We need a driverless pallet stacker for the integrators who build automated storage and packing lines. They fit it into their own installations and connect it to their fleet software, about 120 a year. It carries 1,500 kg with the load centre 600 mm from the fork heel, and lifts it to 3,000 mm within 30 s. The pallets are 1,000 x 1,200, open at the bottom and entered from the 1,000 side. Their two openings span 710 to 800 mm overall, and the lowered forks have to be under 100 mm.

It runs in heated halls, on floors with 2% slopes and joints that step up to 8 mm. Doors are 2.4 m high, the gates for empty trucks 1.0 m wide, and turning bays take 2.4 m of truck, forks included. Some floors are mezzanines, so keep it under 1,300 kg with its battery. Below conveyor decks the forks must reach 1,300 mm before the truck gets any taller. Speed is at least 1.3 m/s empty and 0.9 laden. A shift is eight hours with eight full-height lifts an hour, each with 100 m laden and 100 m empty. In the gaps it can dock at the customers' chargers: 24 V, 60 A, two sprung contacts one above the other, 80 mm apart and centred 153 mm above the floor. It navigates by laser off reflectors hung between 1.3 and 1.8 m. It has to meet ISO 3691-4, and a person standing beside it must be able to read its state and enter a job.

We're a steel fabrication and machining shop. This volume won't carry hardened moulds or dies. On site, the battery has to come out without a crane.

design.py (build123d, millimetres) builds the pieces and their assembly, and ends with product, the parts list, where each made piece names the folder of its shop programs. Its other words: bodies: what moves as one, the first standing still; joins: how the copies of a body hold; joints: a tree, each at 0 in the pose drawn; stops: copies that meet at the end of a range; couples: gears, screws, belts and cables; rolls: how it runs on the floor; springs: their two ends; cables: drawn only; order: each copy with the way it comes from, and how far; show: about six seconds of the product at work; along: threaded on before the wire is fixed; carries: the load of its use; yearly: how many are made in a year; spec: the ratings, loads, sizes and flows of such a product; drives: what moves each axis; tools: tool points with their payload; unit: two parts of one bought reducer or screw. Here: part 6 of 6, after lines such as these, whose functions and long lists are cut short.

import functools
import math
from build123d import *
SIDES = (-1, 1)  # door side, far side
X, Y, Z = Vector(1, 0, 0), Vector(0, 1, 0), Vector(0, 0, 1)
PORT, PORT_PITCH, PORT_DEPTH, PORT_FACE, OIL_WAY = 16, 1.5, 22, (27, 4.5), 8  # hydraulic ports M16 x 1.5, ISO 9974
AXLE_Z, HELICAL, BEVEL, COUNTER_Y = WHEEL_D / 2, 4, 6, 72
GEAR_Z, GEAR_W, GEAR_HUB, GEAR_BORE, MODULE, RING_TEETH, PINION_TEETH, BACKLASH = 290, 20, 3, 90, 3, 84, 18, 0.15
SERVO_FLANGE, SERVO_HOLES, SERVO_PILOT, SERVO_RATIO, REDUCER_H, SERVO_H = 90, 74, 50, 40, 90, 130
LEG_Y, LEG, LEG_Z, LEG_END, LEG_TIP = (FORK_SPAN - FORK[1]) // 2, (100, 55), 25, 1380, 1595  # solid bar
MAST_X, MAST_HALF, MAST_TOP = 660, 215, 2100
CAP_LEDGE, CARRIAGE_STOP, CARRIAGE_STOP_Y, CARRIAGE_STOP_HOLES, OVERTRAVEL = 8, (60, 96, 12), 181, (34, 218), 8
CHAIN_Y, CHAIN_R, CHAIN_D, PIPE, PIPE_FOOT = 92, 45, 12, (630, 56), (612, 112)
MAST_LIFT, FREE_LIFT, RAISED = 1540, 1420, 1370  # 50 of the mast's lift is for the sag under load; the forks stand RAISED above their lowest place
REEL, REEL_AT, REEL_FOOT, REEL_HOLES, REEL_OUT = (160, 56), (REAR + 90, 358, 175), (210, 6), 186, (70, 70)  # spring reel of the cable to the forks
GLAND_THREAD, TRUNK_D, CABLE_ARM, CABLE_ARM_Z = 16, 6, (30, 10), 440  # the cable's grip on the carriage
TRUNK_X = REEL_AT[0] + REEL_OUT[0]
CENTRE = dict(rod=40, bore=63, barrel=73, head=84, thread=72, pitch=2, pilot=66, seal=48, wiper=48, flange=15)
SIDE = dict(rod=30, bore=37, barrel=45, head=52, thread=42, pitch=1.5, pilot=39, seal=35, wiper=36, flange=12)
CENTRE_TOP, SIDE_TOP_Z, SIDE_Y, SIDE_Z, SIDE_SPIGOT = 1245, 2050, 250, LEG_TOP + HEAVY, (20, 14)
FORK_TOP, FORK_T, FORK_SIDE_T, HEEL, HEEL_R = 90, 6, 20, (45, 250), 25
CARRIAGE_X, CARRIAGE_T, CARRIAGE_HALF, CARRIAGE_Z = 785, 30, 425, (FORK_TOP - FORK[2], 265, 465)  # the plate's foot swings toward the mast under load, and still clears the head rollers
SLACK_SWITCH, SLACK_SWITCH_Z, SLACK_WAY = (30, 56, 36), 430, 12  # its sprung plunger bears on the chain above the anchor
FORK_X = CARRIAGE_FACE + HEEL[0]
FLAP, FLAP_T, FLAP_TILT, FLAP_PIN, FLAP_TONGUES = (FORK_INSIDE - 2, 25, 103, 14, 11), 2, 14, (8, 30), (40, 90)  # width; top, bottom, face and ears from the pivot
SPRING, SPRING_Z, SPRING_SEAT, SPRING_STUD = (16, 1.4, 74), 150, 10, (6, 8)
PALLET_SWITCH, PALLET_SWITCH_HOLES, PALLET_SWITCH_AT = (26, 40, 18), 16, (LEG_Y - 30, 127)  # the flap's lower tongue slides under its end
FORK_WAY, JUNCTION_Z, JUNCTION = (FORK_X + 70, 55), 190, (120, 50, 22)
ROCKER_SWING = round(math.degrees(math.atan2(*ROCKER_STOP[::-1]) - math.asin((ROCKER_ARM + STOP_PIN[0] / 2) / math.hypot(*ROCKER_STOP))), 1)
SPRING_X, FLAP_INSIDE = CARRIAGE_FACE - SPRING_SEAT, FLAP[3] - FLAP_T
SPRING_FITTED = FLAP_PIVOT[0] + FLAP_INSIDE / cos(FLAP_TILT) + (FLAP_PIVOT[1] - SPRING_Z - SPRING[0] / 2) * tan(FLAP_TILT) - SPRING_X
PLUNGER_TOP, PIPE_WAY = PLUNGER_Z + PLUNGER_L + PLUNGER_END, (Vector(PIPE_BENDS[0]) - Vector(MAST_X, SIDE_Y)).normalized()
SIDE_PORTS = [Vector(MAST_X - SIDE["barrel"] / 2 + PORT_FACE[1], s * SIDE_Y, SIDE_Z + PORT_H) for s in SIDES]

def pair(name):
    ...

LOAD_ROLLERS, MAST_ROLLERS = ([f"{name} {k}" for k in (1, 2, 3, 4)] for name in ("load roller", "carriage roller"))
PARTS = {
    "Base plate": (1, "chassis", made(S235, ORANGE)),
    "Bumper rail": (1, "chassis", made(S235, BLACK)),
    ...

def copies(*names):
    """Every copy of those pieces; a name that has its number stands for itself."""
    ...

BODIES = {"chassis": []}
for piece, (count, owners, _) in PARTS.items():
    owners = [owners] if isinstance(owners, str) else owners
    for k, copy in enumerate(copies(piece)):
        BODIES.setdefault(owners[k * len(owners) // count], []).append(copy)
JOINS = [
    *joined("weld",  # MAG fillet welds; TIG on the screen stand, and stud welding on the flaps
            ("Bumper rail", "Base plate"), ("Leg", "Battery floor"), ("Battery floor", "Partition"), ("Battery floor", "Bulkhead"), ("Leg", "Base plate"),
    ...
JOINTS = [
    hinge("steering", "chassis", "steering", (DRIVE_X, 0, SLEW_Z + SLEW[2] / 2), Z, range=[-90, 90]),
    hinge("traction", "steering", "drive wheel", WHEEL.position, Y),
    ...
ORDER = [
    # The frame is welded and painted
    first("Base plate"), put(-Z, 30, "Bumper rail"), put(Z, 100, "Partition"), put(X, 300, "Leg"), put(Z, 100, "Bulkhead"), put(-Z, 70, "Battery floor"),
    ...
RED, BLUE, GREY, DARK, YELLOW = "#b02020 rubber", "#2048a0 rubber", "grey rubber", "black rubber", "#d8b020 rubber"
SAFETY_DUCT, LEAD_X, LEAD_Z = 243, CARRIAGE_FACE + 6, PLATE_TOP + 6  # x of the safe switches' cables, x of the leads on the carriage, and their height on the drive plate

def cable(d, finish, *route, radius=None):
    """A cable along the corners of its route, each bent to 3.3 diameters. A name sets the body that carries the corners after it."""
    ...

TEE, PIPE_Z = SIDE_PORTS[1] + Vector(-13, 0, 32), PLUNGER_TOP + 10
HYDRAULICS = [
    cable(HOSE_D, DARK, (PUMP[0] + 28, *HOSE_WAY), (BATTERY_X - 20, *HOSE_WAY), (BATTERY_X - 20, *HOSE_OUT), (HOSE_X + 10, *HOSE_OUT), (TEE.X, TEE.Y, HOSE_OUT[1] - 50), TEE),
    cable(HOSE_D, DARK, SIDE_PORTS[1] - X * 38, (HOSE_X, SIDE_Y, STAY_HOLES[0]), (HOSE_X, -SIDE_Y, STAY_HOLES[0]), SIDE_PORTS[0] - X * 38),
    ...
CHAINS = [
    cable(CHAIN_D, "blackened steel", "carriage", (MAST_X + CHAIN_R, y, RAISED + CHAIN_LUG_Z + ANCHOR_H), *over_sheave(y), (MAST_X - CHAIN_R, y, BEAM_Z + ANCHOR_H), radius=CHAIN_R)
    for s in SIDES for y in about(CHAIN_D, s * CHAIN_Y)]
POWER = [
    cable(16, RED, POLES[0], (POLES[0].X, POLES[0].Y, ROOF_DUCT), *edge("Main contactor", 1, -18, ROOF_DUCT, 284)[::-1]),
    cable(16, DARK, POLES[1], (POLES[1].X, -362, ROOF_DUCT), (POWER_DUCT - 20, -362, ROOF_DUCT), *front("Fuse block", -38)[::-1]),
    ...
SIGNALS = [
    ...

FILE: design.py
    *(cable(4, GREY, "carriage", *((LEAD_X, s * y, RAISED + z) for y, z in ((PALLET_SWITCH_AT[0], PALLET_SWITCH_AT[1] + PALLET_SWITCH[1] / 2), (PALLET_SWITCH_AT[0], HEEL[1] + 16), (140, HEEL[1] + 16),
                                                                           (140, JUNCTION_Z + 5), (JUNCTION[0] / 2 - 1, JUNCTION_Z + 5)))) for s in SIDES),
    *(cable(4, GREY, "carriage", *((x, s * y, RAISED + z) for x, y, z in ((CARRIAGE_X, CHAIN_Y, SLACK_SWITCH_Z), (LEAD_X, CHAIN_Y, SLACK_SWITCH_Z), (LEAD_X, CHAIN_Y, HEEL[1] + 30), (LEAD_X + 4, 30, HEEL[1]),
                                                                         (LEAD_X + 4, 30, JUNCTION_Z + JUNCTION[1] / 2 - 13)))) for s in SIDES),
    # The reel's spring keeps the cable to the forks straight, clear of mast and chains; 4.0 m are out at full height
    cable(TRUNK_D, DARK, (TRUNK_X, REEL_AT[1], REEL_AT[2] + REEL_OUT[1]), "carriage", *((x, y, RAISED + z) for x, y, z in (
        (TRUNK_X, REEL_AT[1], CABLE_ARM_Z), (TRUNK_X, REEL_AT[1], CABLE_ARM_Z + 60), (CARRIAGE_X - 20, REEL_AT[1] - 30, CABLE_ARM_Z + 60), (CARRIAGE_X - 20, REEL_AT[1] - 30, HEEL[1] + 50),
        (LEAD_X + 6, REEL_AT[1] - 30, HEEL[1] + 50), (LEAD_X + 6, 0, HEEL[1] + 50), (LEAD_X + 4, 0, JUNCTION_Z + JUNCTION[1] / 2 - 13)))),
]
CABLES = [*HYDRAULICS, *CHAINS, *POWER, *SIGNALS]

PAYLOAD, LOAD_CENTRE, PRESSURE, PROOF = 1500, 600, (13, 15), 18  # kg, mm, MPa rated and at the relief valve, and MPa at which the cylinders are tested
CENTRE_AREA, SIDE_AREA = math.pi * CENTRE["bore"] ** 2 / 4, 2 * math.pi * SIDE["rod"] ** 2 / 4

product = {
    "name": "Driverless pallet stacker",
    "yearly": 120,
    "pieces": {name: entry if "bought" in entry else {"folder": name.lower().replace(" ", "_")} | entry for name, (_, _, entry) in PARTS.items()},
    "bodies": BODIES,
    "joins": JOINS,
    "joints": JOINTS,
    "stops": [
        {"joint": "mast lift", "at": 0, "between": ["Mast cap-1", "Top tie-1"]},
        {"joint": "mast lift", "at": MAST_LIFT, "between": ["Plunger collar-1", "Side gland-1"]},
        {"joint": "free lift", "at": -RAISED / 2, "between": ["Crosshead-1", "Centre gland-1"]},
        {"joint": "free lift", "at": (FREE_LIFT - RAISED) / 2, "between": ["Piston-1", "Centre gland-1"]},
        {"joint": "carriage", "at": FREE_LIFT - RAISED + OVERTRAVEL, "between": ["Roller bracket-1", "Carriage stop-1"]},
        {"joint": "door", "at": 0, "between": ["Door-1", "Door catch-1"]},
        {"joint": "door", "at": 180, "between": ["Door leaf-1", "Frame leaf-1"]},
        *({"joint": f"flap {k}", "at": at, "between": [f"Pallet flap-{k}", "Carriage plate-1"]} for k in (1, 2) for at in (0, FLAP_TILT)),
        *({"joint": f"rocker {k}", "at": s * ROCKER_SWING, "between": [f"Rocker-{2 * k}", f"Rocker stop-{4 * k - (s > 0)}"]} for k in (1, 2) for s in SIDES),
    ],
    "couples": [
        {"follows": "countershaft", "drive": "traction", "ratio": BEVEL, "between": ["Gearbox countershaft-1", "Gearbox axle-1"], "unit": True},
        {"follows": "traction rotor", "drive": "countershaft", "ratio": -HELICAL, "between": ["Gearbox input-1", "Gearbox countershaft-1"], "unit": True},
        {"follows": "steering pinion", "drive": "steering", "ratio": -RING_TEETH / PINION_TEETH, "between": ["Steering pinion-1", "Ring gear-1"]},
        {"follows": "steering rotor", "drive": "steering pinion", "ratio": SERVO_RATIO, "between": ["Steering rotor-1", "Steering output-1"], "unit": True},
        {"follows": "carriage", "drive": "free lift", "ratio": 2, "cable": True},  # by two leaf chains over the crosshead's sheaves
    ],
    "drives": [
        {"joint": "traction", "by": ["Traction stator-1", "Traction rotor-1"], "rated": 160, "peak": 420, "speed": 750, "brake": True},
        {"joint": "steering", "by": ["Steering stator-1", "Steering rotor-1"], "rated": 190, "peak": 400, "speed": 60},
        # One pump feeds both lifts, and the free lift moves first as it needs less pressure (10.5 against 12.5 MPa); their brake is the check valve
        {"joint": "free lift", "by": ["Centre barrel-1", "Piston-1"], "rated": round(CENTRE_AREA * PRESSURE[0], -2), "peak": round(CENTRE_AREA * PRESSURE[1], -2), "speed": 64, "brake": True},
        {"joint": "mast lift", "by": ["Side gland-1", "Plunger-1"], "rated": round(SIDE_AREA * PRESSURE[0], -2), "peak": round(SIDE_AREA * PRESSURE[1], -2), "speed": 127, "brake": True},
    ],
    "tools": [{"on": "Fork top-1", "at": (FORK_X + LOAD_CENTRE, 0, RAISED + FORK_TOP), "payload_kg": PAYLOAD}],
    "rolls": {"along": tuple(X), "driven_by": "traction",
              "wheels": [["traction", "Drive tyre-1"], *map(list, zip(pair("caster wheel") + LOAD_ROLLERS, copies("Caster wheel", "Load roller")))]},
    "springs": [{"copy": f"Flap spring-{k}", "from": ["carriage", (SPRING_X, s * LEG_Y, RAISED + SPRING_Z)], "to": [f"flap {k}", (SPRING_X + SPRING_FITTED, s * LEG_Y, RAISED + SPRING_Z)]} for k, s in enumerate(SIDES, 1)],
    # Rails. Traction: battery 24 V 200 Ah with its 300 A fuse, the pull plug behind the door that isolates the truck, two 400 A contactors in series and the fuse block with its minus bar, all on 70 mm2
    #   (265 A rated, 470 A for seconds); 160 A to the inverter (25 mm2 pair), 200 A to the pump controller (35 mm2 pair), 30 A to the steering driver (6 mm2).
    #   Logic: 10 A fuse ahead of the contactors, key switch on the console, isolated converter, 24 V 8 A to vehicle controller and safety controller. Charge: bars, charge contactor, 80 A fuse, battery; 24 V 60 A (25 mm2).
    # Traction motor (85 A rated, 250 A peak): three 25 mm2 phases from the inverter, which also feeds the brake (1.3 A) and reads the encoder; all in the bow over the steering axis.
    # Steering servo (20 A, 60 A peak) and its encoder's supply: one hybrid cable from the steering driver. Pump motor (160 A, 35 mm2 pair) and lowering valve (0.7 A): from the pump controller. All three drivers are on CAN.
    # Stop circuit: three stop buttons, bumper and both scanners, each on a two-channel yellow cable to the safety controller. It feeds each contactor's coil and reads its mirror contact, feeds the inverter's
    #   safe torque off and brake supply, and the pump controller's enable and valve supply. A warning field slows the truck; a protective field or the bumper brakes it and then takes the torque off;
    #   a stop button also drops both contactors. It takes speed from the traction encoder's tracks (the inverter's yellow cable), the steering angle from the servo's safe encoder, checked at each pass of the
    #   straight switch, and the fork height from the height switch, each on a two-channel yellow cable. By these alone it switches the scanners' fields, and holds the truck to 0.3 m/s with the forks
    #   above 350, with the wheel beyond 30 degrees, and whenever the two tracks show that it runs forks first, where no scanner sees (ISO 3691-4).
    #   A docking request over CAN is granted only while it measures 0.3 m/s or less and a straight wheel.
    # IO board (24 V 1 A and RS-485 from the vehicle controller): six buttons, the key's second contact and two steering switches in; lamps and voice alarm out.
    # Vehicle controller: charge contactor's coil, pendant socket, height encoder, two mast switches (mast closed, and the anchor beam passing, which checks the encoder), navigation scanner,
    #   pressure sensor, the cable reel to the forks' four sensors and the two slack switches (either shuts the lowering valve), and up the far post the navigation computer,
    #   which feeds screen and radio; the radio's coax goes to the aerial outside the cover. No fans: the drivers cool into the aluminium plate.
    # Pressures. The load is weighed at rest, 50 off its seat, with the pump stopped and the sensor behind the check valve: over 110% (11.4 MPa in free lift, 13.6 above) it is only let down again.
    #   Lifting at 12 l/min with VG 32 oil at 20 C adds 0.05 in the hose, 0.2 in the pipe, 0.3 in fittings and 0.5 of friction: 11.5 MPa in free lift and 13.3 above, against 15 at the relief valve.
    #   Empty, the free lift runs at 1.6 MPa, and the mast stays down until 2.1.
    "cables": CABLES,
    "order": ORDER,
    "show": [
        {"move": {"free lift": -RAISED / 2}, "seconds": 1.2},
        {"move": {"traction": 300}, "seconds": 1},
        {"move": {"flap 1": FLAP_TILT - 2, "flap 2": FLAP_TILT - 2}, "seconds": 0.2},
        {"move": {"free lift": (FREE_LIFT - RAISED) / 2}, "seconds": 1.2},
        {"move": {"mast lift": MAST_LIFT}, "seconds": 1.2},
        {"move": {"mast lift": 0, "traction": 0}, "seconds": 1.2},
        {"move": {"steering": 90, "free lift": 0}, "seconds": 0.8},
        {"move": {"steering": 0, "flap 1": 0, "flap 2": 0}, "seconds": 0.6},
    ],
    "carries": [{"on": copies("Fork top"), "newtons": round(PAYLOAD * 9.81)}],
    "spec": {
        "grams": 1100000,
        "size": [2112, 886, 2125], "volts": 24, "watts": 4900, "run_hours": 8,
        "work": [{"drive": "free lift", "by": "fluid", "out": "carriage", "travel": FREE_LIFT, "newtons": round(PAYLOAD * 9.81), "rated": round(CENTRE_AREA * PRESSURE[0], -2)},
                 {"drive": "mast lift", "by": "fluid", "out": "mast lift", "travel": MAST_LIFT, "newtons": round(PAYLOAD * 9.81), "rated": round(SIDE_AREA * PRESSURE[0], -2)}],
        "loads": [{"in": barrel, "bar": 10 * PROOF} for barrel in ("Centre barrel-1", "Side barrel-1")],
        "flows": [{"of": "hydraulic oil", "bar": 10 * PRESSURE[0], "in": tuple(SIDE_PORTS[1] - X * 5), "out": tuple(Vector(MAST_X, SIDE_Y, PIPE_Z) + PIPE_WAY * 24), "bore": OIL_WAY}],
    },
}
